Kick-off: outdoor reverse PoE switch

Small internet providers want to serve a building from one switch on a pole or in an attic where there is no mains socket. The subscribers power it through their own data cables. We need a managed outdoor switch of this kind, with eight gigabit RJ45 ports, two SFP+ slots, a 5.5 x 2.1 mm barrel socket and a two-pole terminal of 5.08 mm pitch for local power. We plan for 20,000 a year.

- **Carrying:** one person takes it up a ladder. At most 340 mm high, 235 wide and 80 deep, and 1.3 kg.
- **Mounting:** on poles of 50 to 90 mm, with the 12 mm worm-drive steel bands that crews carry, tightened to 450 N.
- **Cabling:** by hand, without tools. Nothing may come off and fall. Any cover must keep itself out of the way and stand a push of 25 N at its free edge, in the opening direction.
- **Cables:** they arrive with their plugs fitted. Allow for 16 cables up to 7 mm thick, and a metre of spare 2 mm fibre for each SFP+ slot, bent no tighter than 25 mm radius.
- **Weather:** IP54 with the cables in, ports down. Air from -40 to +70 °C in the shade, sun on the case, ten years without servicing.
- **Circuit:** our electronics group supplies it. It needs 190 cm² of board and gives off 7 W, of which 5 W in one chip 17 mm square that may reach 110 °C. The feed is 12 to 57 V, and up to 29 W passes through one port. Surges go to earth through an M4 ring terminal.
- **Cost:** 12 dollars a unit for the mechanical pieces, without the circuit's parts.

We are a plastics and stamping shop with our own board line. We have no line for dispensing sealant, and our presses take at most four side movements in one mould.

The designer's answer:

## What the pole and the ladder ask for

Rain comes from above and the sides, so every opening should face down. Thirteen cables are possible: eight data, two fibre, two power and one earth. Their plugs are already on, and an RJ45 plug is about 12 mm wide, so it can't be threaded through a hole that fits its cable. The loads are the bands at 450 N, a push at the cover's edge, which I take as 30 N for margin, and 7 W of heat in a shut case.

## A hood over a tray

| Choice | Taken | Weighed | Why it loses |
|---|---|---|---|
| Case | One-piece hood slid over a tray | Front and back shells | A joint of 2 x (304 + 212) = 1,032 mm, partly on top, needs a seal that we can't dispense, and foam there would have to hold back rain from above for ten years |
| Hood material | ASA | Cast aluminium | About 0.14 m² at 2.2 mm is 0.83 kg against 0.33 kg; the unit would weigh about 1.61 kg |
| Cable entry | Holes split between tray and door | Thirteen glands | Plugs would have to come off; at an assumed half dollar each they take 6.50 of the 12 dollars |
| Jacks | One block, 2 x 4 | One row of eight | The case grows to about 233 mm wide and gets no thinner, as the heat sink stands 28.6 mm over the board anyway |
| Cover | Captive door | Lift-off lid | It needs a second hand and can fall |

The board stands upright in the upper part, with its ports 139 mm above the foot and facing down. Below them is a cable bay 125 mm high. The board is 190 x 114.8 mm, about 216 cm² after its two latch slots. The case is 304 x 212 mm, and 72.2 deep over the door's finger lip.

## Getting plugged cables in

The tray's end wall has 20 knock-outs of 8 mm at 9.35 mm pitch, centred on its front edge. The door carries a comb with the other half of each hole. The installer breaks out a disc, lays the cable in from the front and shuts the door. Posts between the knock-outs take cable ties. Two spools of 30.5 mm radius hold the fibre: a metre is 1,000 / 192 = 5.2 turns, and the room under the tabs takes about ten turns of 2 mm cord.

Two slots 0.9 mm wide drain condensation. They stay under the 1 mm test wire of IP5X.

## A door that drops, then swings

Water running down the hood must not enter at the door's top edge, so a tongue stands 1.8 mm up behind the hood. The door first slides down 8 mm, then turns up by 90° on two pins. The tongue's inner corner swings at 11.2 mm round the pins, and after the drop the hood's outer edge is 9.8 mm from them. With a drop of only 3 mm that edge would be 12.7 mm away, and the two would collide.

The open door stops under the hood's edge, and tails on its arms land on rests in the tray. Under 30 N the arms lever on that edge, and each tail carries 30 x 138 / (2 x 35) = 59 N. The arm is weakest at its notch there, 16 x 1.9 mm: 15 x 138 / 81 mm³ = 26 MPa, against about 45 for ASA at room temperature. In air of 70 °C and sun it bears much less, so the arm must be tested hot, and thickened if it yields.

A sprung tongue in each hinge cheek holds the door up. I estimate 300 Nmm for the pair, against 80 Nmm from the door's weight.

An M6 thumb screw locks the door. Its head is knurled, as a smooth one would slip in wet fingers. Eleven turns free the 8 mm drop with some play, and a clip keeps the screw in the tray.

## Hanging from two bands

The hood's back is set in above a ramp and crossed by two pairs of ribs. Each pair has a bridge 24 mm wide in its middle. The band runs under it in a way of 14 x 2.2 mm and round the pole, so none crosses the door. Round a thin pole the band leaves at up to about 60° on each side, and presses the bridge against the pole with 2 x 450 x sin 60° = 780 N. Were the bridge flush with its ribs, the pole could bear on the ribs alone, and the bridge, built in at both ends and loaded evenly, would see 780 x 14 / 12 = 910 Nmm, or 29 MPa with a thinnest section of 24 x 2.8 mm. ASA can't bear that for years in the sun, and a falling case could hit someone. The bridges therefore stand 1 mm proud of their ribs, so that the pole backs them, and are 3.8 mm thick at their thinnest. The pole backs them only at the edges of their groove: between these, where the way's roof slopes by 15°, 2 x 450 x sin 15° = 233 N still bend the bridge, at 233 x 14 / 12 / 58 mm³ = 5 MPa, which the creep test must cover. The loops at the sides are for light ties only.

## Seven watts in a shut box

A fan or vents would need servicing or let dust in. The chip's heat goes through a pad and a 96 x 85 x 26 mm finned sink to the inside air, then through the walls:

- pad: 5 W x 1 mm / (3 W/mK x 289 mm²) = 6 K
- sink: 5 / (0.051 m² x 6 W/m²K) = 16 K
- air films inside and outside the case: 2 x 7 / (0.10 m² x 10) = 14 K

That is about 36 K over the outside air, an estimate still to be tested. A sink of 80 x 70 mm has only 0.034 m²: it would take 25 K itself, and bring the chip to about 115 °C in air of 70 °C. Sun comes on top: if the light grey front takes in 0.4 of 1,000 W/m², that is 0.4 x 1,000 x 0.304 x 0.212 = 26 W, and 26 / (0.10 x 10) = 26 K more.

## Pieces and how we make them

| Piece | Material | Process | What it asks of the shape |
|---|---|---|---|
| Hood | ASA, for sun | Injection moulding, a long core and two slides | 0.5° draft inside; gate on the thick roof |
| Tray | PC-ABS V0, as it carries live parts | Injection moulding, three slides | Cored bosses, windows under the tabs |
| Door | ASA | Injection moulding, no slides | Thin ribs, drafted lips |
| Port panel | PC-ABS V0 | Injection moulding, no slides | Windows along the pull |
| Thumb screw | Stainless 304 | Cold heading, rolled thread and knurl, turned groove | Head upset in several blows |
| Board | FR4 | Etched, laminated, soldered | 3.7 mm screw holes, so that the tray can expand |
| SFP cage, 2 | Nickel silver | Progressive die and folding | One strip, 0.25 mm thick |
| Light pipe, 2 | Clear PC | Injection moulding, polished tool | Even section, 45° mirror |
| Heat sink | Aluminium 6063-T6 | Extruded, sawn, drilled, black anodised | One section |
| Thermal pad | Filled silicone | Steel-rule die | Even thickness |
| Earth strap | Brass C260, tinned | Blanked and formed | Bend radii over the thickness |

At 20,000 a year the moulds pay for themselves, and moulded-in hinges, catches and cable posts save bought parts and bench time.

The SFP+ connector's slot has its middle 3.4 mm over the board. The cages therefore stand on shoulders 0.4 mm high, so that a module's card meets it.

## Bought parts

We buy the jack block, SFP+ connectors, barrel socket, terminal header, lamps, reset switch, chip, push pins and their springs, threaded inserts, clip, washers and screws. The jack's transformers are specified for 1.6 A, which passes 29 W only from 29 / 1.6 = 18 V upward.

## Order of assembly

1. Solder the board; fit light pipes, pad, sink and push pins; slip the port panel over the ports.
2. Melt three inserts into the tray and screw on the earth strap.
3. Lower the board and panel into the tray; fit five board screws and the bond screw, whose toothed washer bites the board's earth pad.
4. Run in the thumb screw, clip it and hang the door.
5. Slide the hood down, which also shuts the hinge tracks' entries, and fit its two screws from behind.

## Check against the brief

| Target | Verdict |
|---|---|
| Ports and local power | Met: eight RJ45, two SFP+, barrel socket, 5.08 mm terminal |
| 340 x 235 x 80 mm | Met: 304 x 212 x 72.2, without the sun shield, which must keep within 80 deep too |
| 1.3 kg | To be weighed again: 1.11 kg without bands, but sun shield, foam and earth lead must share the 0.19 kg left, and the lead's length is still open |
| Poles, bands at 450 N | Fit met: 12 mm band in a 14 mm way, poles of 40 to 100. Strength to be tested, with creep in the sun |
| By hand, nothing loose | Missed in two points: broken-out discs are loose and can fall, and the earth screw needs a screwdriver and must come out, with its two washers, for a ring terminal. Door and thumb screw are captive; eleven turns are slow. Die-cut foam along the end wall and comb must replace the discs, and an earth lead be fitted at our works |
| 25 N at the cover's edge | To be tested, as must the catches' hold; the arm's notch has sharp corners, but a push in the opening direction squeezes them, and the pull of 26 MPa is on the arm's plain edge opposite |
| 16 cables of 7 mm, plugs fitted | Size met: 20 entries of 8 mm. Most tie posts leave a gap of only 4.7 mm in front, so they must flex to let a 7 mm cable in: to be tested |
| Fibre radius 25 mm | Met on the spools: 30.5. The way from module to spool is to be tested |
| IP54 with cables in | Missed for dust: a 6 mm cable leaves about 2.4 mm at one side of its hole, and a 2 mm fibre 6.4, which admits the 1 mm wire. Spray and dust to be tested. The foam must close both gaps and outlast the door's 8 mm slide along it, which needs a test too |
| Chip at 110 °C in air of 70 °C | Missed in the sun by estimate: 70 + 36 + 26 = 132 °C. In the shade it is about 106 °C, which leaves 4 K for the SFP+ modules' own heat. Pad, air films and sun alone make 6 + 14 + 26 = 46 K, where 40 are allowed, so the hood needs a sun shield, clear of the open door. The door's share of the sun, 26 x 134 / 304 = 11 K, is too much as well, so the door must be shaded too. The modules, and the sun's heat that gets past the shield, have to be worked out, and the sink may have to grow again |
| -40 °C, ten years | To be tested; the tray's skirt is PC-ABS and sees some sun, so it needs a UV-stable V0 grade or the sun shield's shade |
| Board of 190 cm² | Met: 216 |
| Feed of 12 to 57 V, 29 W | Missed through one port below 18 V: at 12 V it needs 2.4 A, and the jack is rated for 1.6. The terminal can carry it, but not the barrel socket: with the unit's own 7 W it takes (29 + 7) / 12 = 3 A, and is rated for 2.5. Circuit to be tested. Does the buyer need 29 W at 12 V? Then the jack must carry 2.4 A and the barrel socket more than 3 A; if not, the circuit must hold each port to 1.6 A |
| M4 earth | Thread met: M4 x 8 screw in an M4 insert. Whether the strap of 8 x 0.5 mm and its joints carry the surges has to be worked out, with the current from our electronics group |
| Four side movements | Met: three at most |
| 12 dollars | Not costed, which must be done before release; served by having no glands, and by moulded hinges and catches; the large sink costs more metal, and foam, earth lead and sun shield add to it |

The model that follows doesn't have the foam, the earth lead or the sun shield yet, nor parts for 29 W at 12 V. All of these hold up its release, and so does the bridges' creep test, which I put first, because people walk below.

design.py (build123d, millimetres) builds the pieces and their assembly, and ends with product, the parts list, where each made piece names the folder of its shop programs. Its other words: bodies: what moves as one, the first standing still; joins: how the copies of a body hold; joints: a tree, each at 0 in the pose drawn; after: joints that move first; holds_by: the pair that keeps a setting, or hand, or load; flexible: thin and springy; stops: copies that meet at the end of a range; followers: pushed along until they touch; order: each copy with the way it comes from, and how far; show: about six seconds of the product at work; stands: false if it is held, hung or bolted down; mounted: what a wall, door or bench holds; set: formed after fitting; limbs: a latch, tab or flap that bends as part of its piece; yearly: how many are made in a year; spec: the ratings, loads, sizes and flows of such a product; turn: leaves its place by turning. Part 1 of 2:

FILE: design.py
"""Outdoor reverse PoE switch: a rain hood slid over a tray that carries the board, with a door over the cable bay."""
from math import cos, radians, sin, tan

from build123d import *


# Case
HEIGHT, WIDTH, DEPTH = 304, 212, 71
WALL, EDGE_R, GAP = 2.2, 7, 0.3
DRAFT = 0.5
HOOD_TAPER = 0.2  # the sides close in toward the top
BACK, KNEE = 68.5, 49.2  # the back face, and where the sides turn into the bevels
SIDE_SLOPE, BEVEL, ROOF_SLOPE, SKIRT_SLOPE, RIM_SLOPE = 2.5, 42, 3.5, 11.5, 1
POLE_R, POLE_DEEP = 20, 3
SEAM, RIM, RIM_STEP_Y, RIM_STEP = 134, 21.2, 43, 1.8
FOOT_Y = 28  # where the door's foot meets the tray's skirt
LABEL_AT, LABEL = (-47, 262), (86, 55)
LOOPS_Z, LOOP_HIGH, LOOP_BACK, LOOP_BAR = (109, 236.5), 21, 57.5, 2.5
BAND_SLOT, BAND_Y = 14, (43, 53.5)  # for a worm-drive band 12 wide
UPPER_BACK, STEP_Z, STEP_SLOPE = 59.8, 55, 13
BRIDGE_HALF, BRIDGE_WAY, BRIDGE_SLOPE, BRIDGE_PROUD = 12, 2.2, 15, 1  # for poles of 40 to 100
PAD_X, PAD_Z = 80.5, (155, 213)
REBATE_Y, REBATE_TOP, REBATE_DEEP = (20, 31), 30.5, 0.6
HOOD_SCREWS, HOOD_SCREW_LONG = [(-60, 40), (60, 40)], 12

# Tray
FLOOR, LEDGE, FLOOR_HALF, LEDGE_X = 55, 46.8, 86.4, 96.4
TRAY_TOP = 262
END_Z, END_Y, FLANGE_Z = 12, 35.8, 16
KNOCK_D, KNOCK_PITCH, KNOCKS = 8, 9.35, 10
KNOCK_X = [s * KNOCK_PITCH * (i + 1) for s in (-1, 1) for i in range(KNOCKS)]
DRAIN_X, DRAIN_Y, DRAIN = 40, 61, (11, 0.9)
TIE_Y, TIE_Z, TIE_LONG, TIE_REACH, TAB, TAB_RAMP = 30, 22, 7, 3.4, 1.4, 1
TIE_X = [s * KNOCK_PITCH * (i + 1.5) for s in (-1, 1) for i in range(KNOCKS - 1)]
HOOK_X, HOOK_Z = 89, 47
SPOOL_X, SPOOL_Z, SPOOL_R, SPOOL_Y = 46.5, 75, 30.5, 40
SILL_Y = 42.5
CHEEK_X, CHEEK_Z, CHEEK_Y = 95.8, (96, 127, 153, 179), 15
SLIT_Z, SLIT_WIDE, SLIT_END = 120.5, 2.5, 30

# Door, hinge and lock
PIVOT_Y, PIVOT_Z, PIN_D, PIN_FLAT = 9, SEAM + 12, 6, 3.5
DROP, SWING = 8, 90  # the door slides down, and then swings up
ARM_X, ARM_ROOT, TONGUE_TOP, TONGUE_HALF = 99.7, 119, SEAM + 1.8, CHEEK_X - 2.5
ARM_BACK, TAIL_LONG, TAIL_FRONT, TAIL_BACK = 29, 30, 4.5, 5  # sized for 30 N on the open door's edge
CATCH_Y, CATCH_TIP, CATCH_LONG, CATCH_SLIT = (27.5, 36.5), PIVOT_Z - DROP + TAIL_FRONT - GAP, 30, 1.5  # a spring tongue in each cheek holds the door open
NOSE_X, NOSE_WIDE, NOSE_RAMP = 100, 4, 30  # its nose stands 1.4 into the way of the arm's tail
RIBS_X, RIBS_Z, RIB_MID, RIB_END = (-71, -25, 25, 71), (56.5, 96.5), 68.5, 127
LIP_WIDE, LIPS_DEEP, DOOR_INSIDE = 39, 13, WIDTH / 2 - WALL - 0.5
LOCK_Y, LOCK_D, LOCK_BOSS, LOCK_TOP, LOCK_TURNS = 25, 6, 13, 26, 11
COMB_Z = (11.8, 14.2)
HEAD_D, HEAD_HIGH, HEAD_SOCKET, SOCKET_DEEP = 14, 6, 5, 3.5
CLIP_AT = LOCK_TOP + LOCK_TURNS - COMB_Z[0]  # from the head to the clip that keeps the screw captive
CLIP_GROOVE, CLIP_WIDE, LOCK_LONG = 4, 0.75, 28

# Board: x as the case's, y inward from the port panel's face, z up from the board's top
PANEL_Z, PANEL_T, DECK_Y = 139, 2, 37
BOARD_T, BOARD_HALF, BOARD_Y = 1.6, 95, (2.2, 117)
EARTH_HOLE = (-15, 34)
BOARD_SCREWS, BOARD_HOLE = [(-70, 10), (77.5, 63), (-84, 110), (-30, 110), (84, 110)], 3.7  # the holes leave the tray room to expand
JACK_X, JACK, PORT_PITCH, PORT_ROWS = 23.7, (66, 32, 27.4), 16.2, (7.5, 19.9)
PORTS = [((i - 1.5) * PORT_PITCH, z, way) for i in range(4) for z, way in zip(PORT_ROWS, (-1, 1))]
CAGES_X, CAGE_Y, CAGE_T = (68.8, 86.2), -1, 0.25
CAGE_IN = (14, 48.8, 8.95)  # SFP+ cage to SFF-8432
CAGE_FLOORS, LEG, LEG_NOTCH, LEG_HOLE = ((0, 16.5), (18.5, 35)), (0.7, 3), (0.9, 0.4), 1.05
LEFT_LEGS, RIGHT_LEGS, FLOOR_LEGS, FLOOR_LEG_X = (17.5, 36, 45), (6, 12, 17.5, 26.5, 36, 45), (9, 22, 31), CAGE_IN[0] / 2 + 1.5 * CAGE_T
CAGE_VENTS, VENT_D = [(x, y) for x in (-3.5, 3.5) for y in range(20, 45, 8)], 2
LEAF_R, LEAF_SLIT = 1, 0.4
LATCH_WIDE, LATCH_LONG, LATCH_HOLE, LATCH = 5, 14, (2.4, 3.2), [(0.5, 0), (12, 1.5), (1.7, -35)]  # set 0.3 inward, to follow the module
FINGER_Y, FINGER_WIDE, FINGER = 2.5, 2, [(0.5, 0), (10, 4), (1.2, -20)]  # they stand 0.7 in, and a module presses them back
ROOF_FINGERS, WALL_FINGERS = (-4, 0, 4), (-2, 2)
SFP_Y, SFP = 38.4, (11.2, 9.2, 5.4)
SFP_SLOT, SLOT_Z = (9.4, 6, 1.3), 2.75  # the SFP+ host connector's card slot to SFF-8071, and its lower face over the board
CARD_Z = 2.75  # the middle of an SFP+ module's card over its underside, to SFF-8432
CAGE_LIFT, LEG_SHOULDER = SLOT_Z + SFP_SLOT[2] / 2 - CARD_Z - CAGE_T, 1.4  # the cage stands on its legs' shoulders, so that the card meets the slot's middle
SFP_PEGS, SFP_PEG_HOLE = [(x, SFP[1] / 2) for x in (-4.8, 4.8)], 1.55  # the connector's locating pegs
PIPE, PIPE_X, PIPE_Z = 3, 4.9, 13.6
PIPE_Y, PEG_Y, PEG_D, PEG_HEAD = 56, 51.5, 2, (3.2, 0.7)
DC_X, DC_FRONT, TERMINAL_X, TERMINAL_PITCH = -36, 0.5, -23.8, 5.08
LAMPS_X, LAMPS_Z, RESET_X, RESET_Z = -15.7, (2.4, 7.2), -84.4, 3.8
JACK_PEGS = [(JACK_X + s * JACK[0] / 2, y) for s in (-1, 1) for y in (4.5, 25.9)]
DC_PINS, PIN_HOLE = [(DC_X + x, DC_FRONT + y) for x, y in ((0, 13.7), (0, 7.7), (4.7, 10.7))], 1.6
CHIP_AT, CHIP, CHIP_HIGH = (JACK_X, 84), 17, 1.6
PAD_T, SINK, SINK_BASE, FINS, FIN_PITCH, FIN_T = 1, (96, 85, 26), 3, 11, 7.4, 1.6
SINK_FRONT, SINK_PINS, SPRING_LONG = -25, [(-43.5, -20), (43.5, 20)], 8
STRAP_T, STRAP_WIDE, STRAP_R, STRAP_RUN, STRAP_ENDS = 0.5, 8, 0.8, 45, (5, 4)
EARTH_Y, EARTH_Z = 48, 120  # the face of the earth screw's boss

CASE = Rot(0, 0, -90)  # the case's own x runs across its front, and its y from front to back
DECK = CASE * Pos(0, DECK_Y, PANEL_Z) * Rot(90, 0, 0)
UNDER_BOARD, FLOOR_IN, LEDGE_IN = DECK_Y + BOARD_T, FLOOR - WALL, LEDGE - WALL
BOND_AT = (EARTH_HOLE[0], PANEL_Z + EARTH_HOLE[1])
STRAP_REACH, STRAP_RISE = BOND_AT[1] - EARTH_Z, EARTH_Y - UNDER_BOARD
ON_BASE = (Align.CENTER, Align.CENTER, Align.MIN)
FROM_FRONT = (Align.CENTER, Align.MIN, Align.MIN)


def slope(degrees):
    return tan(radians(degrees))


def toward(x, z, angle, far):
    return x + far * cos(radians(angle)), z + far * sin(radians(angle))


def plan(y):
    """The plane at depth y, seen from the front: its x is x, its y is z."""
    return Plane.XZ.offset(-y)


def rib(x, z, wide, long, tip, root, turn=0):
    """A drafted rib along y, wide by long at its tip."""
    grown = (0, 2 * abs(root - tip) * slope(DRAFT))
    return Solid.make_loft([Wire.make_rect(wide + g, long + g).moved(plan(y).location * Location((x, z), turn)) for y, g in zip((tip, root), grown)], True)


def post(x, z, d, tip, root):
    """A drafted round post along y, d across at its tip."""
    return Solid.make_cone(d / 2, d / 2 + abs(root - tip) * slope(DRAFT), abs(root - tip), Plane((x, tip, z), z_dir=(0, root - tip, 0)))


def both(half):
    return half + [(-x, y) for x, y in reversed(half)]


def side_x(y, inset=0):
    return WIDTH / 2 + (EDGE_R - y) * slope(SIDE_SLOPE) - inset


def section(inset, front, deeper=0, back=BACK):
    """Corners of the case's cross-section, with sides, bevels and back moved in by inset."""
    knee, back = KNEE + deeper - inset * slope((90 - SIDE_SLOPE - BEVEL) / 2), back + deeper - inset
    return both([(side_x(front, inset), front), (side_x(knee, inset), knee), (side_x(knee, inset) - (back - knee) / slope(BEVEL), back)])


def case(inset=0, taper=HOOD_TAPER, front=(0, 0), roof=0, radius=EDGE_R, deeper=0, back=BACK):
    """The closed case, or with an inset the room in it. front: that face's depth at the seam, and its draft."""
    ends = (-30, HEIGHT + 10)
    insets = [inset + (z - RIM) * slope(taper) for z in ends]
    with BuildPart() as body:
        for z, i in zip(ends, insets):
            with BuildSketch(Plane.XY.offset(z)):
                Polygon(*section(i, front[0] + (z - SEAM) * slope(front[1]), deeper, back), align=None)
        loft(ruled=True)
        split(bisect_by=Plane((0, EDGE_R, HEIGHT - roof), z_dir=(0, slope(ROOF_SLOPE), 1)), keep=Keep.BOTTOM)
        fillet(body.edges().filter_by(lambda e: e.center().Z > 0), radius)
        with Locations((0, BACK + deeper + POLE_R - POLE_DEEP, ends[0])):
            Cone(POLE_R + insets[0], POLE_R + insets[1], ends[1] - ends[0], align=ON_BASE, mode=Mode.SUBTRACT)
    return body.part


def stepped_case(inset=0, taper=HOOD_TAPER, **sizes):
    """The hood's shape: above a ramp its back is set in, to make room for the pole bands."""
    with BuildPart() as body:
        add(case(inset, taper, **sizes))
        split(bisect_by=Plane((0, BACK - inset - (STEP_Z - RIM) * slope(taper), STEP_Z), z_dir=(0, 1, slope(STEP_SLOPE))), keep=Keep.BOTTOM)
        add(case(inset, taper, back=UPPER_BACK, **sizes))
    return body.part


def hood_room():
    with BuildPart() as room:
        add(stepped_case(WALL, DRAFT, front=(WALL, DRAFT), roof=3.4, radius=4))
        with BuildSketch(Plane.XY.offset(REBATE_TOP)):  # a rebate in the foot of each side wall
            Polygon(*both([(side_x(y, WALL - REBATE_DEEP), y) for y in REBATE_Y]), align=None)
        extrude(amount=REBATE_TOP, dir=(0, 0, -1))
    return room.part


def below_rim(gap=0):
    """All that lies below and before the hood's edge."""
    rim = lambda y: RIM - gap - (y - EDGE_R) * slope(RIM_SLOPE)
    y = EDGE_R + GAP / 2 - gap
    with BuildPart() as space:
        with BuildSketch(Plane.YZ) as side:
            Polygon((-40, -40), (110, -40), (110, rim(110) - RIM_STEP), (RIM_STEP_Y, rim(RIM_STEP_Y) - RIM_STEP), (RIM_STEP_Y, rim(RIM_STEP_Y)),
                    (y, rim(y)), (y, SEAM - gap), (-40, SEAM - gap), align=None)
            fillet(side.vertices().sort_by_distance((y, RIM, 0))[0], 4 + gap)
        extrude(amount=WIDTH, both=True)
    return space.part


def skirt_plane():
    return Plane((0, EDGE_R, 0), z_dir=(0, -slope(SKIRT_SLOPE), 1))


def hood_back(z, inside=False):
    return BACK - (WALL + (z - RIM) * slope(DRAFT) if inside else (z - RIM) * slope(HOOD_TAPER))


def loop_bar_x(z):
    return side_x(LOOP_BACK, (z - RIM) * slope(HOOD_TAPER)) - LOOP_BAR


def band_zone(z, high, draft):
    """A drafted slab across the case's back, high at the loops' front."""
    with BuildPart() as slab:
        with BuildSketch(Plane.YZ):
            Polygon(*[(y, z + s * (high / 2 + (y - BAND_Y[0]) * slope(draft))) for y, s in ((BAND_Y[0], -1), (DEPTH, -1), (DEPTH, 1), (BAND_Y[0], 1))], align=None)
        extrude(amount=WIDTH, both=True)
    return slab.part


def band_way(z):
    """The window of a loop, and the way along the bevel behind it."""
    bar, (near, far) = loop_bar_x(z), BAND_Y
    with BuildPart() as way:
        with BuildSketch(Plane.XY.offset(z)):
            Polygon((bar + 8, near), (bar + 2.3, near), (bar + 1.9, near + 6.5), (bar - 9, far + 6.5), (bar, far + 6.5), (bar, far), (bar + 8, far), align=None)
        extrude(amount=BAND_SLOT, both=True)
        add(band_zone(z, BAND_SLOT, 1), mode=Mode.INTERSECT)
        mirror(about=Plane.YZ)
    return way.part


def bridge_way(z):
    """Half of a pole band's way under its bridge, widening outward"""
    floor, far = UPPER_BACK - (z - BAND_SLOT / 2 - RIM) * slope(HOOD_TAPER), BRIDGE_HALF + 1
    with BuildPart() as way:
        with BuildSketch(Plane.XY.offset(z)):
            Polygon((0, floor), (far, floor), (far, floor + BRIDGE_WAY + far * slope(BRIDGE_SLOPE)), (0, floor + BRIDGE_WAY), align=None)
        extrude(amount=BAND_SLOT / 2, both=True)
    return way.part


def bridge_pad(z):
    """Half of a bridge's face, which stands proud of the ribs so that the pole bears on it"""
    back = hood_back(z) + BRIDGE_PROUD
    with BuildPart() as pad:
        with BuildSketch():
            Polygon((0, back - 5), (BRIDGE_HALF + 1, back - 5), (BRIDGE_HALF + 1, back), (0, back), align=None)
            with Locations((0, back + POLE_R - POLE_DEEP)):
                Circle(POLE_R, mode=Mode.SUBTRACT)
        extrude(amount=HEIGHT)
        add(band_zone(z, BAND_SLOT, -DRAFT), mode=Mode.INTERSECT)
    return pad.part


def band_channel(z):
    """Two ribs across the back. They carry a loop's bar at each end, and in the middle a bridge that the band squeezes against the pole."""
    bar, back = loop_bar_x(z), hood_back(z)
    with BuildPart() as channel:
        with BuildSketch():
            Polygon((0, BAND_Y[0]), (bar + 5, BAND_Y[0]), (bar + 5, LOOP_BACK), (bar, LOOP_BACK), (PAD_X, DEPTH), (PAD_X - 3, DEPTH), (PAD_X - 6, back), (0, back), align=None)
            with Locations((0, back + POLE_R - POLE_DEEP)):
                Circle(POLE_R, mode=Mode.SUBTRACT)
        extrude(amount=HEIGHT)
        add(band_zone(z, LOOP_HIGH + 1.5, -3), mode=Mode.INTERSECT)
        add(case(deeper=20), mode=Mode.INTERSECT)
        add(bridge_pad(z))
        add([band_zone(z, BAND_SLOT, 1).split(Plane.YZ.offset(bar), Keep.BOTTOM).split(Plane.YZ.offset(BRIDGE_HALF)), bridge_way(z)], mode=Mode.SUBTRACT)
        mirror(about=Plane.YZ)
    return channel.part


def make_hood():
    with BuildPart() as pads:
        add([rib(s * PAD_X, sum(PAD_Z) / 2, WALL, PAD_Z[1] - PAD_Z[0], DEPTH, UPPER_BACK - 2) for s in (-1, 1)])
        chamfer(pads.edges().filter_by(Axis.X).group_by(Axis.Y)[-1], 3.5)
    with BuildPart() as hood:
        add([stepped_case(), *map(band_channel, LOOPS_Z), pads.part])
        add([hood_room(), below_rim(), *map(band_way, LOOPS_Z)], mode=Mode.SUBTRACT)
        with BuildSketch(plan(0)):
            with Locations(LABEL_AT):
                RectangleRounded(*LABEL, 3)
        extrude(amount=-0.5, mode=Mode.SUBTRACT)
        # guide ribs over the tray's ledges
        with BuildSketch(Plane.XY.offset(TRAY_TOP - 25)):
            with Locations(*[(s * 99.5, LEDGE_IN - GAP - 0.9) for s in (-1, 1)]):
                Rectangle(4, 1.3)
        extrude(amount=HEIGHT - TRAY_TOP + 20, taper=-DRAFT)
        with Locations(*[Location((x, hood_back(z), z), (-90, 0, 0)) for x, z in HOOD_SCREWS]):
            CounterSinkHole(1.9, 3.3, 6, 90)
    return hood.part


def tub(inset):
    """Corners of the tray's trough, open to the front."""
    shift = inset * slope(20)
    return both([(WIDTH / 2, -10), (WIDTH / 2, LEDGE - inset), (LEDGE_X - shift, LEDGE - inset), (FLOOR_HALF - shift, FLOOR - inset)])


def overhangs():
    """x, z, reach, width, front face and direction of each tab that stands out from a tie post, a fibre hook or a spool."""
    tabs = [(x, TIE_Z + 1.6, TIE_REACH, 3.2, TIE_Y, 0 if x > 0 else 180) for x in TIE_X]
    tabs += [(s * HOOK_X, HOOK_Z, 6, 4, TIE_Y + 1, 180 if s > 0 else 0) for s in (-1, 1)]
    for x in (-SPOOL_X, SPOOL_X):
        tabs += [(*toward(x, SPOOL_Z, a, SPOOL_R - TAB / 2), 6, 7, SPOOL_Y, a) for a in (45, 135, 225, 315)]
        tabs += [(*toward(x, SPOOL_Z, a, SPOOL_R - TAB / 2), 2.5, 5, SPOOL_Y, a + 180) for a in (0, 90, 180)]
    return tabs


def tab(x, z, reach, wide, y, angle):
    """Its tip is ramped, to lead a cable in."""
    faces = [(y, reach + 0.5 - TAB_RAMP, wide), (y + TAB, reach + 0.5, wide + 0.05)]
    return Solid.make_loft([Wire.make_rect(long, w).moved(plan(v).location * Location(toward(x, z, angle, long / 2), angle)) for v, long, w in faces], True)


def tab_cores():
    """The room under each tab, which runs out through the floor."""
    return [rib(*toward(x, z, a, (TAB + reach) / 2 - 0.15), reach + 0.3, wide + 0.4, y + TAB, FLOOR + 3, a) for x, z, reach, wide, y, a in overhangs()]


def hinge_track():
    """The pins' track in the cheeks: an entry for their flats at the top, and a round end to turn in"""
    wide, entry, turn_z = PIN_D + 0.4, PIN_FLAT + 0.4, PIVOT_Z - DROP + 0.2
    with BuildPart() as track:
        with BuildSketch(Plane.YZ.offset(CHEEK_X - 1)):
            with Locations((PIVOT_Y, turn_z)):
                Circle(wide / 2)
                Rectangle(wide, PIVOT_Z + entry / 2 - turn_z, align=(Align.CENTER, Align.MIN))
            with Locations((PIVOT_Y, PIVOT_Z)):
                Rectangle(PIVOT_Y, entry, align=(Align.MAX, Align.CENTER))
        extrude(amount=WALL + 2)
        mirror(about=Plane.YZ)
    return track.part


def catch_slits():
    """What is cut from the cheeks round the door's catches"""
    middle, wide = sum(CATCH_Y) / 2, CATCH_Y[1] - CATCH_Y[0]
    with BuildPart() as slits:
        with BuildSketch(Plane.YZ.offset(CHEEK_X - 1)) as outline:
            with Locations((middle, CATCH_TIP + CATCH_LONG)):
                Rectangle(wide + 2 * CATCH_SLIT, CATCH_LONG + CATCH_SLIT, align=(Align.CENTER, Align.MAX))
                Rectangle(wide, CATCH_LONG, align=(Align.CENTER, Align.MAX), mode=Mode.SUBTRACT)
            fillet(outline.vertices().group_by(Axis.Y)[-1], 0.6)
        extrude(amount=WALL + 2)
        mirror(about=Plane.YZ)
    return slits.part

def catch_noses():
    root = CHEEK_X + WALL + 0.2
    ramp = (NOSE_X - root) / slope(NOSE_RAMP)
    with BuildPart() as noses:
        with BuildSketch(plan(CATCH_Y[1])):
            Polygon((root, CATCH_TIP), (NOSE_X, CATCH_TIP + ramp), (NOSE_X, CATCH_TIP + ramp + 0.5), (root, CATCH_TIP + 2 * ramp + 0.5), align=None)
        extrude(amount=NOSE_WIDE)
        mirror(about=Plane.YZ)
    return noses.part


def skirt_hollow():
    """The room in the drip skirt: up to the end wall, and behind the trough up to the flange."""
    with BuildPart() as hollow:
        add(case(WALL, DRAFT, radius=EDGE_R - WALL))
        with BuildSketch(Plane.XY.offset(END_Z)):
            Polygon(*tub(0), align=None)
        extrude(amount=10, taper=-DRAFT, mode=Mode.SUBTRACT)
        split(bisect_by=Plane.XY.offset(FLANGE_Z), keep=Keep.BOTTOM)
    return hollow.part


def end_hollows():
    """What is cored from the tray's lower end: the lock's hole and pockets, and the drains."""
    with BuildPart() as hollows:
        with Locations((0, LOCK_Y, END_Z - 1)):
            Cylinder(3.5, COMB_Z[1] + 12 - END_Z, align=ON_BASE)  # M6 heat-set insert, and a well for the melt
            Cylinder(LOCK_D / 2 + 0.3, LOCK_TOP - END_Z + 1.2, align=ON_BASE)
        with BuildSketch(Plane.XY.offset(END_Z - 1)):
            with Locations((-2.7, 37.7), (2.7, 37.7)):
                RectangleRounded(3.8, 13.6, 1)
        extrude(amount=LOCK_TOP - END_Z - 1, taper=DRAFT)
        with BuildSketch(Plane.XY.offset(FLANGE_Z - 1)):
            with Locations((-DRAIN_X, DRAIN_Y), (DRAIN_X, DRAIN_Y)):
                SlotOverall(*DRAIN)
        extrude(amount=4)
    return hollows.part


def insert_seats():
    """For the earth screw's M4 and the bond screw's M3 heat-set insert"""
    seats = ((EARTH_HOLE[0], EARTH_Z, 4, FLOOR), (*BOND_AT, 3, FLOOR_IN))
    return [Solid.make_cylinder((d + 1) / 2, end - DECK_Y, Plane((x, DECK_Y, z), z_dir=(0, 1, 0))) for x, z, d, end in seats]


def rear_hollows():
    return [rib(0, LOCK_TOP - 4.5, LOCK_BOSS - 2 * WALL, 5.4, LEDGE - 0.5, FLOOR + 3), *tab_cores()]

def make_tray():
    with BuildPart() as end:
        add(case())
        add(below_rim(GAP / 2), mode=Mode.INTERSECT)
        split(bisect_by=skirt_plane())
        split(bisect_by=plan(FOOT_Y + GAP), keep=Keep.BOTTOM)
        add(skirt_hollow(), mode=Mode.SUBTRACT)
        with BuildPart(mode=Mode.SUBTRACT):  # the cable bay, above and before the end wall
            with BuildSketch():
                Polygon(*tub(WALL), align=None)
                Polygon(*section(WALL, -5), align=None, mode=Mode.INTERSECT)
            extrude(amount=RIM)
            with BuildSketch(Plane.YZ):
                Polygon((END_Y, 0), (END_Y, COMB_Z[1]), (FLOOR, COMB_Z[1] + 0.2), (FLOOR, 0), align=None)
            extrude(amount=WIDTH, both=True, mode=Mode.SUBTRACT)
        # knock-outs: thin discs on a thinner ring, bevelled to lead the door's comb in
        with Locations(*[(x, END_Y, END_Z) for x in KNOCK_X]):
            Cylinder(KNOCK_D / 2 + 0.4, 0.6, align=ON_BASE, mode=Mode.SUBTRACT)
            Cone(KNOCK_D / 2 - 0.3, KNOCK_D / 2, 0.6, align=ON_BASE)
        with Locations(*[(x, END_Y, END_Z + 0.6) for x in KNOCK_X]):
            Cylinder(KNOCK_D / 2, 0.9, align=ON_BASE)
        with Locations(*[Location((x, END_Y, END_Z + 1.1), (2 * DRAFT, 0, 0)) for x in KNOCK_X]):
            Cylinder(KNOCK_D / 2 + 0.2, 2, align=ON_BASE, mode=Mode.SUBTRACT)
    with BuildPart() as tray:
        with BuildSketch(Plane.XY.offset(COMB_Z[1])):
            Polygon(*tub(0), align=None)
            Polygon(*tub(WALL), align=None, mode=Mode.SUBTRACT)
        extrude(amount=TRAY_TOP - COMB_Z[1])
        with BuildSketch(plan(0)):
            Polygon(*both([(side_x(LEDGE, WALL + 0.5 + (z - RIM) * slope(DRAFT)), z) for z in (0, TRAY_TOP + 1)]), align=None)
        extrude(amount=-DEPTH, mode=Mode.INTERSECT)
        with BuildSketch(Plane.YZ):  # the ledges' lead-in behind the hood's guide ribs
            Polygon((LEDGE_IN, TRAY_TOP - 8), (LEDGE_IN + 1.3, TRAY_TOP), (LEDGE_IN, TRAY_TOP), align=None)
        extrude(amount=WIDTH, both=True, mode=Mode.SUBTRACT)
        add(end.part)
        # the lock's boss
        with BuildPart():
            with BuildSketch(Plane.XY.offset(COMB_Z[1])):
                with Locations((0, LOCK_Y)):
                    Circle(LOCK_BOSS / 2)
                Polygon(*both([(LOCK_BOSS / 2, LOCK_Y), (LOCK_BOSS / 2 + 0.3, FLOOR - 1)]), align=None)
            extrude(amount=LOCK_TOP)
            split(bisect_by=Plane((0, LOCK_Y + LOCK_D / 2, LOCK_TOP), z_dir=(0, -slope(DRAFT), 1)), keep=Keep.BOTTOM)
        # spools for spare fibre, tie posts, hooks, and the sill and board rest with the panel's groove between them
        with BuildPart():
            for x in (-SPOOL_X, SPOOL_X):
                add(post(x, SPOOL_Z, 2 * SPOOL_R, SPOOL_Y, FLOOR))
                add(post(x, SPOOL_Z, 2 * (SPOOL_R - TAB) - 0.25, FLOOR, SPOOL_Y), mode=Mode.SUBTRACT)
            add([rib(x, TIE_Z + TIE_LONG / 2, TAB, TIE_LONG, TIE_Y, FLOOR) for x in TIE_X])
            add([rib(x, COMB_Z[1] + 2, TAB - 0.2, 5, END_Y + KNOCK_D / 2 + 1, FLOOR) for x in TIE_X])  # webs behind the end wall
            add([rib(s * HOOK_X, HOOK_Z, TAB, 7, TIE_Y + 1, FLOOR) for s in (-1, 1)])
            add([rib(s * (KNOCK_X[-1] + 5.2), COMB_Z[1] + 3.2, 1.2, 5, TIE_Y, FLOOR) for s in (-1, 1)])
            add([rib(0, PANEL_Z - 1.1, 2 * CHEEK_X + 1, 1.6, SILL_Y, FLOOR), rib(0, PANEL_Z + PANEL_T + 1.1, 2 * CHEEK_X + 1, 1.5, UNDER_BOARD, FLOOR)])
            add(rib(EARTH_HOLE[0], PANEL_Z + 1, STRAP_WIDE + 1, 10, EARTH_Y, DECK_Y), mode=Mode.SUBTRACT)
            add(rib(JACK_X - 4, PANEL_Z + PANEL_T + 1.1, JACK[0] + 13, 2, SILL_Y, DECK_Y), mode=Mode.SUBTRACT)  # room for the jack's solder joints
            add(rib(JACK_X, PANEL_Z + 13, 8, 1.5, UNDER_BOARD, FLOOR))  # a rest under the jack, between its rows of pins
            add([post(x, PANEL_Z + y, 6, UNDER_BOARD, FLOOR) for x, y in BOARD_SCREWS])
            add([post(*BOND_AT, 8, UNDER_BOARD + STRAP_T, FLOOR), post(EARTH_HOLE[0], EARTH_Z, 10, EARTH_Y, FLOOR)])  # for the earth strap's two inserts
            # hinge cheeks
            low, mid, shoulder, top = CHEEK_Z
            for s in (-1, 1):
                add([rib(s * (CHEEK_X + WALL / 2), (low + top) / 2, WALL, top - low, 3, LEDGE), rib(s * (CHEEK_X + 3), low + 0.7, 5, 1.4, CHEEK_Y, LEDGE),
                     rib(s * (CHEEK_X - 0.4), PANEL_Z - 1.3, 2.4, 1.4, CHEEK_Y, LEDGE)])
                add(rib(s * (CHEEK_X + 3), PIVOT_Z - DROP - TAIL_BACK - 1.05, 3.4, 2, PIVOT_Y + TAIL_LONG - 6, LEDGE))  # the tail's rest
            with BuildSketch(Plane.YZ):
                Polygon((0, low - 1), (CHEEK_Y, low - 1), (CHEEK_Y, low + 2), (CHEEK_Y - 4, mid - 15), (3, mid), (0, mid), align=None)
                Polygon((0, shoulder), (3, shoulder), (CATCH_Y[0] - 8, top + 1), (0, top + 1), align=None)
            extrude(amount=WIDTH, both=True, mode=Mode.SUBTRACT)
            add([rib(s * (CHEEK_X + WALL / 2), SLIT_Z, 2 * WALL, SLIT_WIDE, SLIT_END, 0) for s in (-1, 1)], mode=Mode.SUBTRACT)
            with BuildSketch():
                Polygon(*tub(WALL / 2), align=None)
            extrude(amount=TRAY_TOP, mode=Mode.INTERSECT)
        # behind the floor: bosses for the hood's screws, and runners on the hood's back
        add([post(x, z, 7.5, hood_back(z, True), FLOOR - 1) for x, z in HOOD_SCREWS])
        add([rib(x, z - 6, 1.4, 12, hood_back(z, True) - BACK + UPPER_BACK - 0.2, FLOOR - 1) for x, _ in HOOD_SCREWS for z in (SEAM, TRAY_TOP - 2)])
        add([*rear_hollows(), end_hollows(), hinge_track(), catch_slits()], mode=Mode.SUBTRACT)
        add([catch_noses(), *[tab(*sizes) for sizes in overhangs()]])
        add([post(x, PANEL_Z + y, 2.1, FLOOR_IN, DECK_Y) for x, y in BOARD_SCREWS] + [post(x, z, 2.6, FLOOR, BACK) for x, z in HOOD_SCREWS], mode=Mode.SUBTRACT)
        add(insert_seats(), mode=Mode.SUBTRACT)
    return tray.part


def arm_blanks():
    return [rib(s * ARM_X, (ARM_ROOT + PIVOT_Z + TAIL_LONG + 1) / 2, WALL - 0.3, PIVOT_Z + TAIL_LONG + 1 - ARM_ROOT, ARM_BACK, 1) for s in (-1, 1)]


def door_room():
    with BuildPart() as room:
        with BuildSketch() as inside:
            Polygon(*both([(DOOR_INSIDE, WALL), (DOOR_INSIDE + 0.3, FOOT_Y + 1)]), align=None)
            fillet(inside.vertices().group_by(Axis.Y)[0], EDGE_R - WALL - 0.3)
        extrude(amount=HEIGHT, both=True)
    return room.part


def make_door():
    inner = DOOR_INSIDE
    with BuildPart() as arms:
        # the open door stops with the notch's floor under the hood's edge, and the tail between a rest of the cheek and the catch
        notch_floor, tail_y, tail_z = PIVOT_Y + PIVOT_Z - DROP - SEAM, PIVOT_Y + TAIL_BACK, PIVOT_Z + TAIL_LONG
        with BuildSketch(Plane.YZ) as side:
            Polygon((1, ARM_ROOT), (LIPS_DEEP, ARM_ROOT), (ARM_BACK, ARM_ROOT + 12), (ARM_BACK, PIVOT_Z), (tail_y, tail_z - 8), (tail_y, tail_z - 0.1),
                    (PIVOT_Y - TAIL_FRONT, tail_z), (PIVOT_Y - TAIL_FRONT, PIVOT_Z - 4.5), (notch_floor, PIVOT_Z - 4.7), (notch_floor, TONGUE_TOP + 0.2), (1, TONGUE_TOP - 0.2), align=None)
            fillet(side.vertices().filter_by(lambda v: v.Y > PIVOT_Z - 4.6), 2)
        extrude(amount=WIDTH, both=True)
        add(Part(arm_blanks()), mode=Mode.INTERSECT)
        with BuildSketch(Plane.YZ):  # a ramp that clears the hood's inside corner
            Polygon((0, SEAM - GAP), (WALL + 1.2, SEAM - GAP), (WALL + 2.4, TONGUE_TOP + 1), (0, TONGUE_TOP + 1), align=None)
        extrude(amount=WIDTH, both=True, mode=Mode.SUBTRACT)
        with BuildPart():
            with BuildSketch(Plane.YZ.offset(CHEEK_X)):
                with Locations((PIVOT_Y, PIVOT_Z)):
                    Circle(PIN_D / 2)
                    Rectangle(PIN_D, PIN_FLAT, mode=Mode.INTERSECT)
            extrude(amount=ARM_X - CHEEK_X)
            mirror(about=Plane.YZ)
    with BuildPart() as comb:
        tip = END_Y - GAP
        add(rib(0, sum(COMB_Z) / 2, WIDTH, 1.8, tip, 1))
        with Locations((0, 1, COMB_Z[0])):
            Box(HEAD_D, LOCK_Y + 3, COMB_Z[1] - COMB_Z[0], align=FROM_FRONT)  # the seat that the thumb screw clamps
        with BuildSketch():
            Polygon(*both([(inner - 3, 1), (inner + 0.8, 4.5), (inner + 0.8, FOOT_Y), (inner - 0.9, FOOT_Y), (inner - 1.2, tip)]), align=None)
            with Locations(*[(x, END_Y) for x in KNOCK_X]):
                Circle(KNOCK_D / 2 + 0.25, mode=Mode.SUBTRACT)
            with Locations((0, END_Y)):
                SlotCenterToCenter(2 * (END_Y - LOCK_Y), LOCK_D + 0.6, rotation=90, mode=Mode.SUBTRACT)
        extrude(amount=RIM, mode=Mode.INTERSECT)
    with BuildPart() as saddle:
        add([rib(0, 19, 24, 1.4, 12, 1), *[rib(0, z, LOCK_BOSS + 2, 1.4, LOCK_Y - 1, 1) for z in (19, 24.3)]])
        add([rib(s * (LOCK_BOSS / 2 + 1.2), 19, 1.4, 12, LOCK_Y - 1, 1) for s in (-1, 1)])
        with Locations((0, LOCK_Y, 0)):
            Cylinder(LOCK_BOSS / 2 + GAP, 2 * LOCK_TOP, mode=Mode.SUBTRACT)
    with BuildPart() as door:
        add(case())
        add(below_rim(GAP), mode=Mode.INTERSECT)
        split(bisect_by=skirt_plane())
        split(bisect_by=Plane.XY)
        split(bisect_by=plan(FOOT_Y))
        add(door_room(), mode=Mode.SUBTRACT)
        add([arms.part, comb.part, saddle.part])
        # lips behind the hood's side walls, and the ramped tongue behind its front
        for s in (-1, 1):
            add([rib(s * (ARM_X + 1.5), 62.5, 1.3, 69, LIPS_DEEP, 1.5), rib(s * (ARM_X + 0.75), 99, 1.3, 5, LIPS_DEEP, 1.5, s * 18),
                 rib(s * ARM_X, 111.5, 1.3, 21, LIPS_DEEP, 1.5), rib(s * (ARM_X + 1.5), 21, 1.3, 15, LIPS_DEEP, 1.5)])
            add([rib(s * (ARM_X + 2), ARM_ROOT + 2 + 4.5 * i, 3.4, 1.2, 6.5, 2) for i in range(3)])  # gussets at the arm's root
        with BuildSketch(Plane.YZ):
            Polygon((WALL, SEAM - 1.7), (2 * WALL, SEAM - 1.5), (2 * WALL, TONGUE_TOP), (WALL + 1.3, TONGUE_TOP),
                    (WALL + GAP, SEAM + GAP), (WALL + GAP, SEAM - GAP), (WALL, SEAM - GAP), align=None)
        extrude(amount=TONGUE_HALF, both=True)
        with BuildSketch(plan(WALL)):
            with Locations(*[(x, (COMB_Z[1] - 1 + RIB_END) / 2) for x in RIBS_X]):
                Rectangle(1.3, RIB_END - COMB_Z[1] + 1)
            with Locations(*[(0, z) for z in RIBS_Z]):
                Rectangle(2 * ARM_X + 2.5, 1.3)
            with Locations((0, RIBS_Z[0])):
                Rectangle(2 * RIBS_X[2] - 1.3, 1.3, mode=Mode.SUBTRACT)
            with Locations((0, RIB_MID)):
                Rectangle(2 * RIBS_X[2], 1.3)
            with Locations(*[(x, z) for x in RIBS_X for z in RIBS_Z]):
                Circle(2.8)
                Circle(1.5, mode=Mode.SUBTRACT)
        extrude(amount=-2)
        with BuildSketch(Plane.YZ):
            Polygon((0, 0.6), (-1.2, 1), (-1.2, 2.2), (0, 3.4), align=None)
        extrude(amount=LIP_WIDE / 2, both=True)  # finger lip
    return door.part


def make_port_panel():
    """Seen from the cable bay; y is the height over the board."""
    with BuildPart() as panel:
        with BuildSketch():
            with Locations((0, DECK_Y - LEDGE_IN + GAP)):
                Rectangle(2 * CHEEK_X - 1.2, LEDGE_IN - WALL - 0.8, align=(Align.CENTER, Align.MIN))
            with Locations((EARTH_HOLE[0], DECK_Y - EARTH_Y + STRAP_T + GAP)):
                Rectangle(STRAP_WIDE + 4, 10, align=(Align.CENTER, Align.MIN))  # shuts the earth strap's notch
            windows = [(JACK_X, 0, JACK[0], JACK[2]), (DC_X, 0, 9, 11), (TERMINAL_X, 0, 2 * TERMINAL_PITCH + 0.4, 11.4)]
            for x, low, wide, high in windows + [(x, CAGE_LIFT, CAGE_IN[0] + 2 * CAGE_T, CAGE_IN[2] + 2 * CAGE_T) for x in CAGES_X]:
                with Locations((x, low + high / 2)):
                    Rectangle(wide + 2 * GAP, high + 2 * GAP, mode=Mode.SUBTRACT)
            with Locations(*[(x, 0) for x in CAGES_X]):
                Rectangle(LATCH_WIDE + 1, 3.6, mode=Mode.SUBTRACT)
            with Locations(*[(x + s * PIPE_X, PIPE_Z) for x in CAGES_X for s in (-1, 1)]):
                Rectangle(PIPE + 2 * GAP, PIPE + 2 * GAP, mode=Mode.SUBTRACT)
            with Locations(*[(LAMPS_X, z) for z in LAMPS_Z]):
                Circle(1.75, mode=Mode.SUBTRACT)
            with Locations((RESET_X, RESET_Z)):
                Circle(2.2, mode=Mode.SUBTRACT)
        extrude(amount=-PANEL_T)
        with Locations(*[(x, DECK_Y - 5.2, 0) for x in (-69, -15, 72)]):
            Box(1.2, 5, 1.5, align=ON_BASE)
    return panel.part


def make_thumb_screw():
    with BuildPart() as screw:
        Cylinder(HEAD_D / 2, HEAD_HIGH, align=ON_BASE)
        chamfer(screw.edges().group_by(Axis.Z)[-1], 0.5)
        with PolarLocations(HEAD_D / 2, 24):  # a straight knurl for the fingers
            Cylinder(0.4, HEAD_HIGH, align=ON_BASE, mode=Mode.SUBTRACT)
        Cylinder(LOCK_D / 2, LOCK_LONG, align=(Align.CENTER, Align.CENTER, Align.MAX))
        with BuildSketch(Plane.XY.offset(HEAD_HIGH)):
            RegularPolygon(HEAD_SOCKET / 2, 6, major_radius=False)
        extrude(amount=-SOCKET_DEEP, mode=Mode.SUBTRACT)
        with BuildSketch(Plane.XY.offset(-CLIP_AT)):
            Circle(LOCK_D)
            Circle(CLIP_GROOVE / 2, mode=Mode.SUBTRACT)
        extrude(amount=-CLIP_WIDE, mode=Mode.SUBTRACT)
    return screw.part


def leg_holes():
    wall = (CAGE_IN[0] + CAGE_T) / 2
    return [(x + u, CAGE_Y + y) for x in CAGES_X for u, legs in ((-wall, LEFT_LEGS), (wall, RIGHT_LEGS), (FLOOR_LEG_X, FLOOR_LEGS)) for y in legs]


def connector_holes():
    return [(x + u, CAGE_Y + SFP_Y + v) for x in CAGES_X for u, v in SFP_PEGS]


def board_outline():
    front, back = BOARD_Y
    with BuildSketch() as outline:
        with Locations((0, (front + back) / 2)):
            Rectangle(2 * BOARD_HALF, back - front)
        with Locations(*[(x, 0) for x in CAGES_X]):
            Rectangle(LATCH_WIDE + 2, 2 * (CAGE_Y + LATCH_LONG), mode=Mode.SUBTRACT)  # room for the cages' latch tongues
        fillet(outline.vertices(), 1)
    return outline.sketch


def make_board():
    with BuildPart() as board:
        extrude(board_outline(), BOARD_T)
        for places, d in ((BOARD_SCREWS, BOARD_HOLE), ([EARTH_HOLE] + [(CHIP_AT[0] + x, CHIP_AT[1] + y) for x, y in SINK_PINS], 3.2),
                          ([(x, CAGE_Y + PEG_Y) for x in CAGES_X], PEG_D), (leg_holes(), LEG_HOLE), (JACK_PEGS + DC_PINS, PIN_HOLE), (connector_holes(), SFP_PEG_HOLE)):
            with Locations(*places):
                Hole(d / 2)
    return board.part


def leaf(wide, runs):
    """A tongue of the cage's sheet, along y from its root at the origin; runs are the length and slope of each stretch."""
    points = [(0, 0)]
    for long, angle in runs:
        points.append(toward(*points[-1], angle, long))
    with BuildPart() as tongue:
        with BuildSketch(Plane.YZ):
            with BuildLine():
                FilletPolyline(*points, radius=LEAF_R + CAGE_T / 2)
            trace(line_width=CAGE_T)
        extrude(amount=wide / 2, both=True)
    return tongue.part

def make_sfp_cage():
    """One strip folded round the module, with inside radii of one thickness."""
    (wide, long, high), t = CAGE_IN, CAGE_T
    top, end = high + 2 * t, long - t
    finger, latch = leaf(FINGER_WIDE, FINGER), leaf(LATCH_WIDE, LATCH)
    with BuildPart() as cage:
        with BuildSketch(Plane.XZ):
            for grow, mode in ((t, Mode.ADD), (0, Mode.SUBTRACT)):
                with BuildSketch(mode=mode) as face:
                    with Locations((0, top / 2)):
                        Rectangle(wide + 2 * grow, high + 2 * grow)
                    fillet(face.vertices().filter_by(lambda v: v.X < 0 or v.Y > top / 2), t + grow)
            with Locations((wide / 2 - 0.05, 0)):
                Rectangle(0.1, 4 * t, mode=Mode.SUBTRACT)  # the seam
        extrude(amount=-end)
        (_, first_end), (second, second_end) = CAGE_FLOORS
        for start, stop in ((first_end, second), (second_end, end)):  # the floor is open at a leg, and under the connector
            with Locations((-t, start, 0)):
                Box(wide + 2 * t, stop - start, 2 * t, align=FROM_FRONT, mode=Mode.SUBTRACT)
        with Locations(*[(s * (wide + t) / 2, y, -LEG[1]) for s, legs in ((-1, LEFT_LEGS), (1, RIGHT_LEGS)) for y in legs]):
            Box(t, LEG[0], LEG[1] + 3 * t, align=ON_BASE)
            with Locations((0, 0, LEG[1] - CAGE_LIFT)):
                Box(t, LEG_SHOULDER, CAGE_LIFT + 3 * t, align=ON_BASE)
        # the floor's own legs pass through notches in the wall, and lock the seam
        with Locations(*[((wide + t) / 2, y, 0) for y in FLOOR_LEGS]):
            Box(t, *LEG_NOTCH, align=ON_BASE, mode=Mode.SUBTRACT)
        for y in FLOOR_LEGS:
            with BuildSketch(plan(y)):
                with BuildLine():
                    FilletPolyline((wide / 2 - 1, t / 2), (FLOOR_LEG_X, t / 2), (FLOOR_LEG_X, -LEG[1]), radius=1.5 * t)
                trace(line_width=t)
            extrude(amount=LEG[0] / 2, both=True)
        with BuildSketch(Plane.YZ):  # the back flap
            with Locations((end, top - 2 * t)):
                Circle(2 * t)
                Circle(t, mode=Mode.SUBTRACT)
                Rectangle(2 * t, 2 * t, align=Align.MIN, mode=Mode.INTERSECT)
            with Locations((long, 2 * t)):
                Rectangle(t, top - 4 * t, align=Align.MIN)
        extrude(amount=wide / 2 - 2 * t, both=True)
        with Locations(*[(x, y, top) for x, y in CAGE_VENTS]):
            Hole(VENT_D / 2, 1)
        # grounding fingers, lanced inward from the roof and the walls
        with Locations(*[Location((x, FINGER_Y, top - t / 2), (0, 180, 0)) for x in ROOF_FINGERS],
                       *[Location((s * (wide + t) / 2, FINGER_Y, top / 2 + z), (0, -90 * s, 0)) for s in (-1, 1) for z in WALL_FINGERS]):
            Box(FINGER_WIDE + 2 * LEAF_SLIT, sum(long for long, _ in FINGER) + LEAF_SLIT, 2 * t, align=(Align.CENTER, Align.MIN, Align.CENTER), mode=Mode.SUBTRACT)
            add(finger)
        # the latch tongue, set inward, with a lead-in and a window for the module's post
        Box(LATCH_WIDE + 2 * LEAF_SLIT, LATCH_LONG, t, align=FROM_FRONT, mode=Mode.SUBTRACT)
        with Locations(Location((0, LATCH_LONG, t / 2), (0, 0, 180))):
            add(latch)
        with Locations((0, LATCH_HOLE[0], 0)):
            Box(3, LATCH_HOLE[1], 1, align=FROM_FRONT, mode=Mode.SUBTRACT)
    return cage.part

def make_light_pipe(staked=True):
    """Two bars over a cage, each with a mirror face above its lamp, on a peg that is heat-staked under the board."""
    under, half, peg, (head_d, head_high) = PIPE_Z - PIPE / 2, PIPE / 2, PEG_D - 0.1, PEG_HEAD
    with BuildPart() as pipe:
        with BuildSketch(Plane.YZ.offset(PIPE_X)):
            Polygon((-CAGE_Y, under), (PIPE_Y + half, under), (PIPE_Y - half, under + PIPE), (-CAGE_Y, under + PIPE), align=None)
        extrude(amount=half, both=True)
        with BuildSketch(Plane((PIPE_X, PIPE_Y, under), z_dir=(0, 0, -1))):
            Rectangle(PIPE, PIPE)
        extrude(amount=under - 1.3, taper=DRAFT)
        mirror(about=Plane.YZ)
        with Locations((0, PEG_Y, under)):
            Box(2 * PIPE_X, 3.4, 2, align=ON_BASE)
        with Locations((0, PEG_Y, 0)):
            Cone(1.45, 1.6, under, align=ON_BASE)
        with Locations((0, PEG_Y, -BOARD_T)):
            Cylinder(peg / 2, BOARD_T, align=ON_BASE)
            d = head_d if staked else peg
            Cylinder(d / 2, head_high * (head_d / d) ** 2, align=(Align.CENTER, Align.CENTER, Align.MAX))
    return pipe.part


def sink_section():
    wide, _, high = SINK
    with BuildSketch() as profile:
        Rectangle(wide, SINK_BASE, align=(Align.CENTER, Align.MIN))
        with Locations((0, SINK_BASE)), GridLocations(FIN_PITCH, 1, FINS, 1):
            Trapezoid(FIN_T + 0.8, high - SINK_BASE, 89, align=(Align.CENTER, Align.MIN))
        fillet(profile.vertices(), 0.5)
    return profile.sketch


def make_heat_sink():
    with BuildPart() as sink:
        extrude(plan(SINK_FRONT) * sink_section(), SINK[1], dir=(0, 1, 0))
        with Locations(*[(x, y, SINK_BASE) for x, y in SINK_PINS]):
            Hole(1.6, SINK_BASE)
    return sink.part


def make_thermal_pad():
    with BuildPart() as pad:
        with BuildSketch():
            RectangleRounded(CHIP, CHIP, 1)
        extrude(amount=PAD_T)
    return pad.part


def make_earth_strap():
    """A Z from the earth screw, at the origin, up to the board's chassis pad."""
    riser, reach, rise, t = STRAP_RUN, STRAP_REACH, STRAP_RISE, STRAP_T
    start, end = -STRAP_ENDS[0], reach + STRAP_ENDS[1]
    with BuildPart() as strap:
        with BuildSketch(Plane.YZ) as side:
            Polygon((start, 0), (riser + t, 0), (riser + t, rise - t), (end, rise - t), (end, rise), (riser, rise), (riser, t), (start, t), align=None)
            for corner, r in (((riser + t, 0), STRAP_R + t), ((riser, t), STRAP_R), ((riser, rise), STRAP_R + t), ((riser + t, rise - t), STRAP_R)):
                fillet(side.vertices().sort_by_distance((*corner, 0))[0], r)
        extrude(amount=STRAP_WIDE / 2, both=True)
        fillet(strap.edges().filter_by(Axis.Z).filter_by(lambda e: abs(e.length - t) < 0.01 and not 0 < e.center().Y < reach), 2)
        for y, d in ((0, 4.3), (reach, 3.2)):
            with Locations((0, y, 0)):
                Hole(d / 2)
    return strap.part


# Bought parts, to their outer sizes
def port_openings(slots):
    """RJ45 jack to IEC 60603-7: 11.9 x 6.8, with latch slots of 6.3 and 4.06."""
    with BuildSketch() as openings:
        for x, z, way in PORTS:
            for wide, high in slots:
                with Locations((x, z + way * (high - 6.8) / 2)):
                    Rectangle(wide, high)
    return Plane.XZ * openings.sketch


def port_lamps(side):
    return [(x + side * 5.3, 0, z + way * 5.2) for x, z, way in PORTS]


def make_rj45_body():
    wide, long, high = JACK
    with BuildPart() as body:
        with Locations((0, 0.25, 0)):
            Box(wide - 0.5, long - 0.5, high - 0.25, align=FROM_FRONT)
        extrude(port_openings([(11.9, 6.8), (6.3, 8.4), (4.06, 9.9)]), -9, mode=Mode.SUBTRACT)
        extrude(Pos(0, 2.4, 0) * port_openings([(6.3, 9.9)]), -9, mode=Mode.SUBTRACT)
        with Locations(*port_lamps(-1), *port_lamps(1)):
            Box(3.2, 4, 2.2, mode=Mode.SUBTRACT)
    return body.part


def make_rj45_shield():
    wide, long, high = JACK
    with BuildPart() as shield:
        Box(wide, long, high, align=FROM_FRONT)
        with Locations((0, 0.25, 0)):
            Box(wide - 0.5, long - 0.5, high - 0.25, align=FROM_FRONT, mode=Mode.SUBTRACT)
        extrude(port_openings([(11.9, 6.8), (6.3, 8.4), (4.06, 9.9)]), -1, mode=Mode.SUBTRACT)
        with Locations(*port_lamps(-1), *port_lamps(1)):
            Box(3.2, 4, 2.2, mode=Mode.SUBTRACT)
    return shield.part


def make_rj45_lamps(side):
    with BuildPart() as lamps:
        with Locations(*port_lamps(side)):
            Box(3.2, 2, 2.2, align=(Align.CENTER, Align.MIN, Align.CENTER))
    return lamps.part


def make_rj45_contacts():
    with BuildPart() as contacts:
        for x, z, way in PORTS:
            with BuildSketch(Plane.YZ.offset(x - 3.5 * 1.02)) as wire:
                Polygon((2, z - way * 3.4), (2.8, z - way * 3.4), (9, z - way * 1.2), (9, z - way * 0.9), align=None)
            extrude([wire.sketch.face().moved(Pos(1.02 * i, 0, 0)) for i in range(8)], 0.22, both=True)
    return contacts.part


def make_sfp_connector():
    with BuildPart() as connector:
        Box(*SFP, align=FROM_FRONT)
        with Locations((0, 0, SLOT_Z)):
            Box(*SFP_SLOT, align=FROM_FRONT, mode=Mode.SUBTRACT)
        with Locations(*SFP_PEGS):
            Cylinder(0.7, 1, align=(Align.CENTER, Align.CENTER, Align.MAX))
    return connector.part


def make_dc_jack():
    with BuildPart() as jack:
        Box(9, 14.4, 11, align=FROM_FRONT)
        with Locations(Location((0, 0, 6.5), (90, 0, 0))):
            Hole(3.2, 9.5)  # for a barrel plug 5.5 x 2.1
    return jack.part


def make_dc_pin():
    with BuildPart() as pin:
        with Locations(Location((0, 9.5, 6.5), (90, 0, 0))):
            Cylinder(1, 8.5, align=ON_BASE)
        fillet(pin.edges().group_by(Axis.Y)[0], 0.6)
    return pin.part


def make_terminal_header():
    with BuildPart() as header:
        Box(2 * TERMINAL_PITCH, 9.2, 7.25, align=FROM_FRONT)
        with Locations((-TERMINAL_PITCH / 2, 0, 3.7), (TERMINAL_PITCH / 2, 0, 3.7)):
            Box(3.9, 14, 5.4, mode=Mode.SUBTRACT)  # for a two-pole screw plug, pitch 5.08
    return header.part


def make_terminal_pins():
    with BuildPart() as pins:
        with Locations((-TERMINAL_PITCH / 2, 4, 3.2), (TERMINAL_PITCH / 2, 4, 3.2)):
            Box(0.8, 6, 0.8)
    return pins.part


def make_lamp_holder():
    with BuildPart() as holder:
        Box(4.4, 6.4, sum(LAMPS_Z), align=FROM_FRONT)
    return holder.part


def make_lamp():
    with BuildPart() as lamp:
        Cylinder(1.45, 2.8, align=ON_BASE)
        fillet(lamp.edges().group_by(Axis.Z)[-1], 1.3)
    return lamp.part


def make_reset_switch():
    with BuildPart() as switch:
        Box(7.4, 6.8, 7.2, align=FROM_FRONT)
        with Locations(Location((0, 0, RESET_Z), (90, 0, 0))):
            Hole(1.85, 1.25)
    return switch.part


def make_reset_button():
    with BuildPart() as button:
        with Locations(Location((0, 1, RESET_Z), (90, 0, 0))):
            Cylinder(1.75, 4.3, align=ON_BASE)
    return button.part


def make_switch_chip():
    with BuildPart() as chip:
        Box(CHIP, CHIP, CHIP_HIGH, align=ON_BASE)
    return chip.part


def make_push_pin():
    top, under = CHIP_HIGH + PAD_T + SINK_BASE + SPRING_LONG, -BOARD_T
    with BuildPart() as pin:
        with BuildSketch(Plane.XZ):
            Polygon((0, under - 3), (1, under - 3), (2.1, under), (1.5, under), (1.5, top), (3, top), (3, top + 1.5), (0, top + 1.5), align=None)
        revolve(axis=Axis.Z)
        with Locations((0, 0, under)):
            Box(1.2, 5, 8, mode=Mode.SUBTRACT)
    return pin.part


def ring(outer, bore, long):
    with BuildPart() as tube:
        Cylinder(outer / 2, long, align=ON_BASE)
        Hole(bore / 2)
    return tube.part


def make_insert(d, long):
    return Part() + Pos(0, 0, -long) * ring(d + 1, d, long)


def make_e_clip():
    with BuildPart() as clip:
        add(ring(9, CLIP_GROOVE, 0.7))
        Box(5, 3.4, 2, align=(Align.MIN, Align.CENTER, Align.CENTER), mode=Mode.SUBTRACT)
    return clip.part


def screw(profile, top):
    with BuildPart() as body:
        with BuildSketch(Plane.XZ):
            Polygon(*profile, (0, top), align=None)
        revolve(axis=Axis.Z)
        with Locations((0, 0, top)):
            Box(3, 0.7, 2.4, mode=Mode.SUBTRACT)
            Box(0.7, 3, 2.4, mode=Mode.SUBTRACT)
    return body.part


def make_board_screw():
    return screw([(0, -9.5), (0.3, -9.5), (1.45, -7.2), (1.45, 0), (2.75, 0), (2.75, 1.4), (1.8, 2.4)], 2.4)


def make_hood_screw():
    return screw([(0, -HOOD_SCREW_LONG), (0.4, -HOOD_SCREW_LONG), (1.75, 2 - HOOD_SCREW_LONG), (1.75, -1.55), (3.3, 0)], 0)
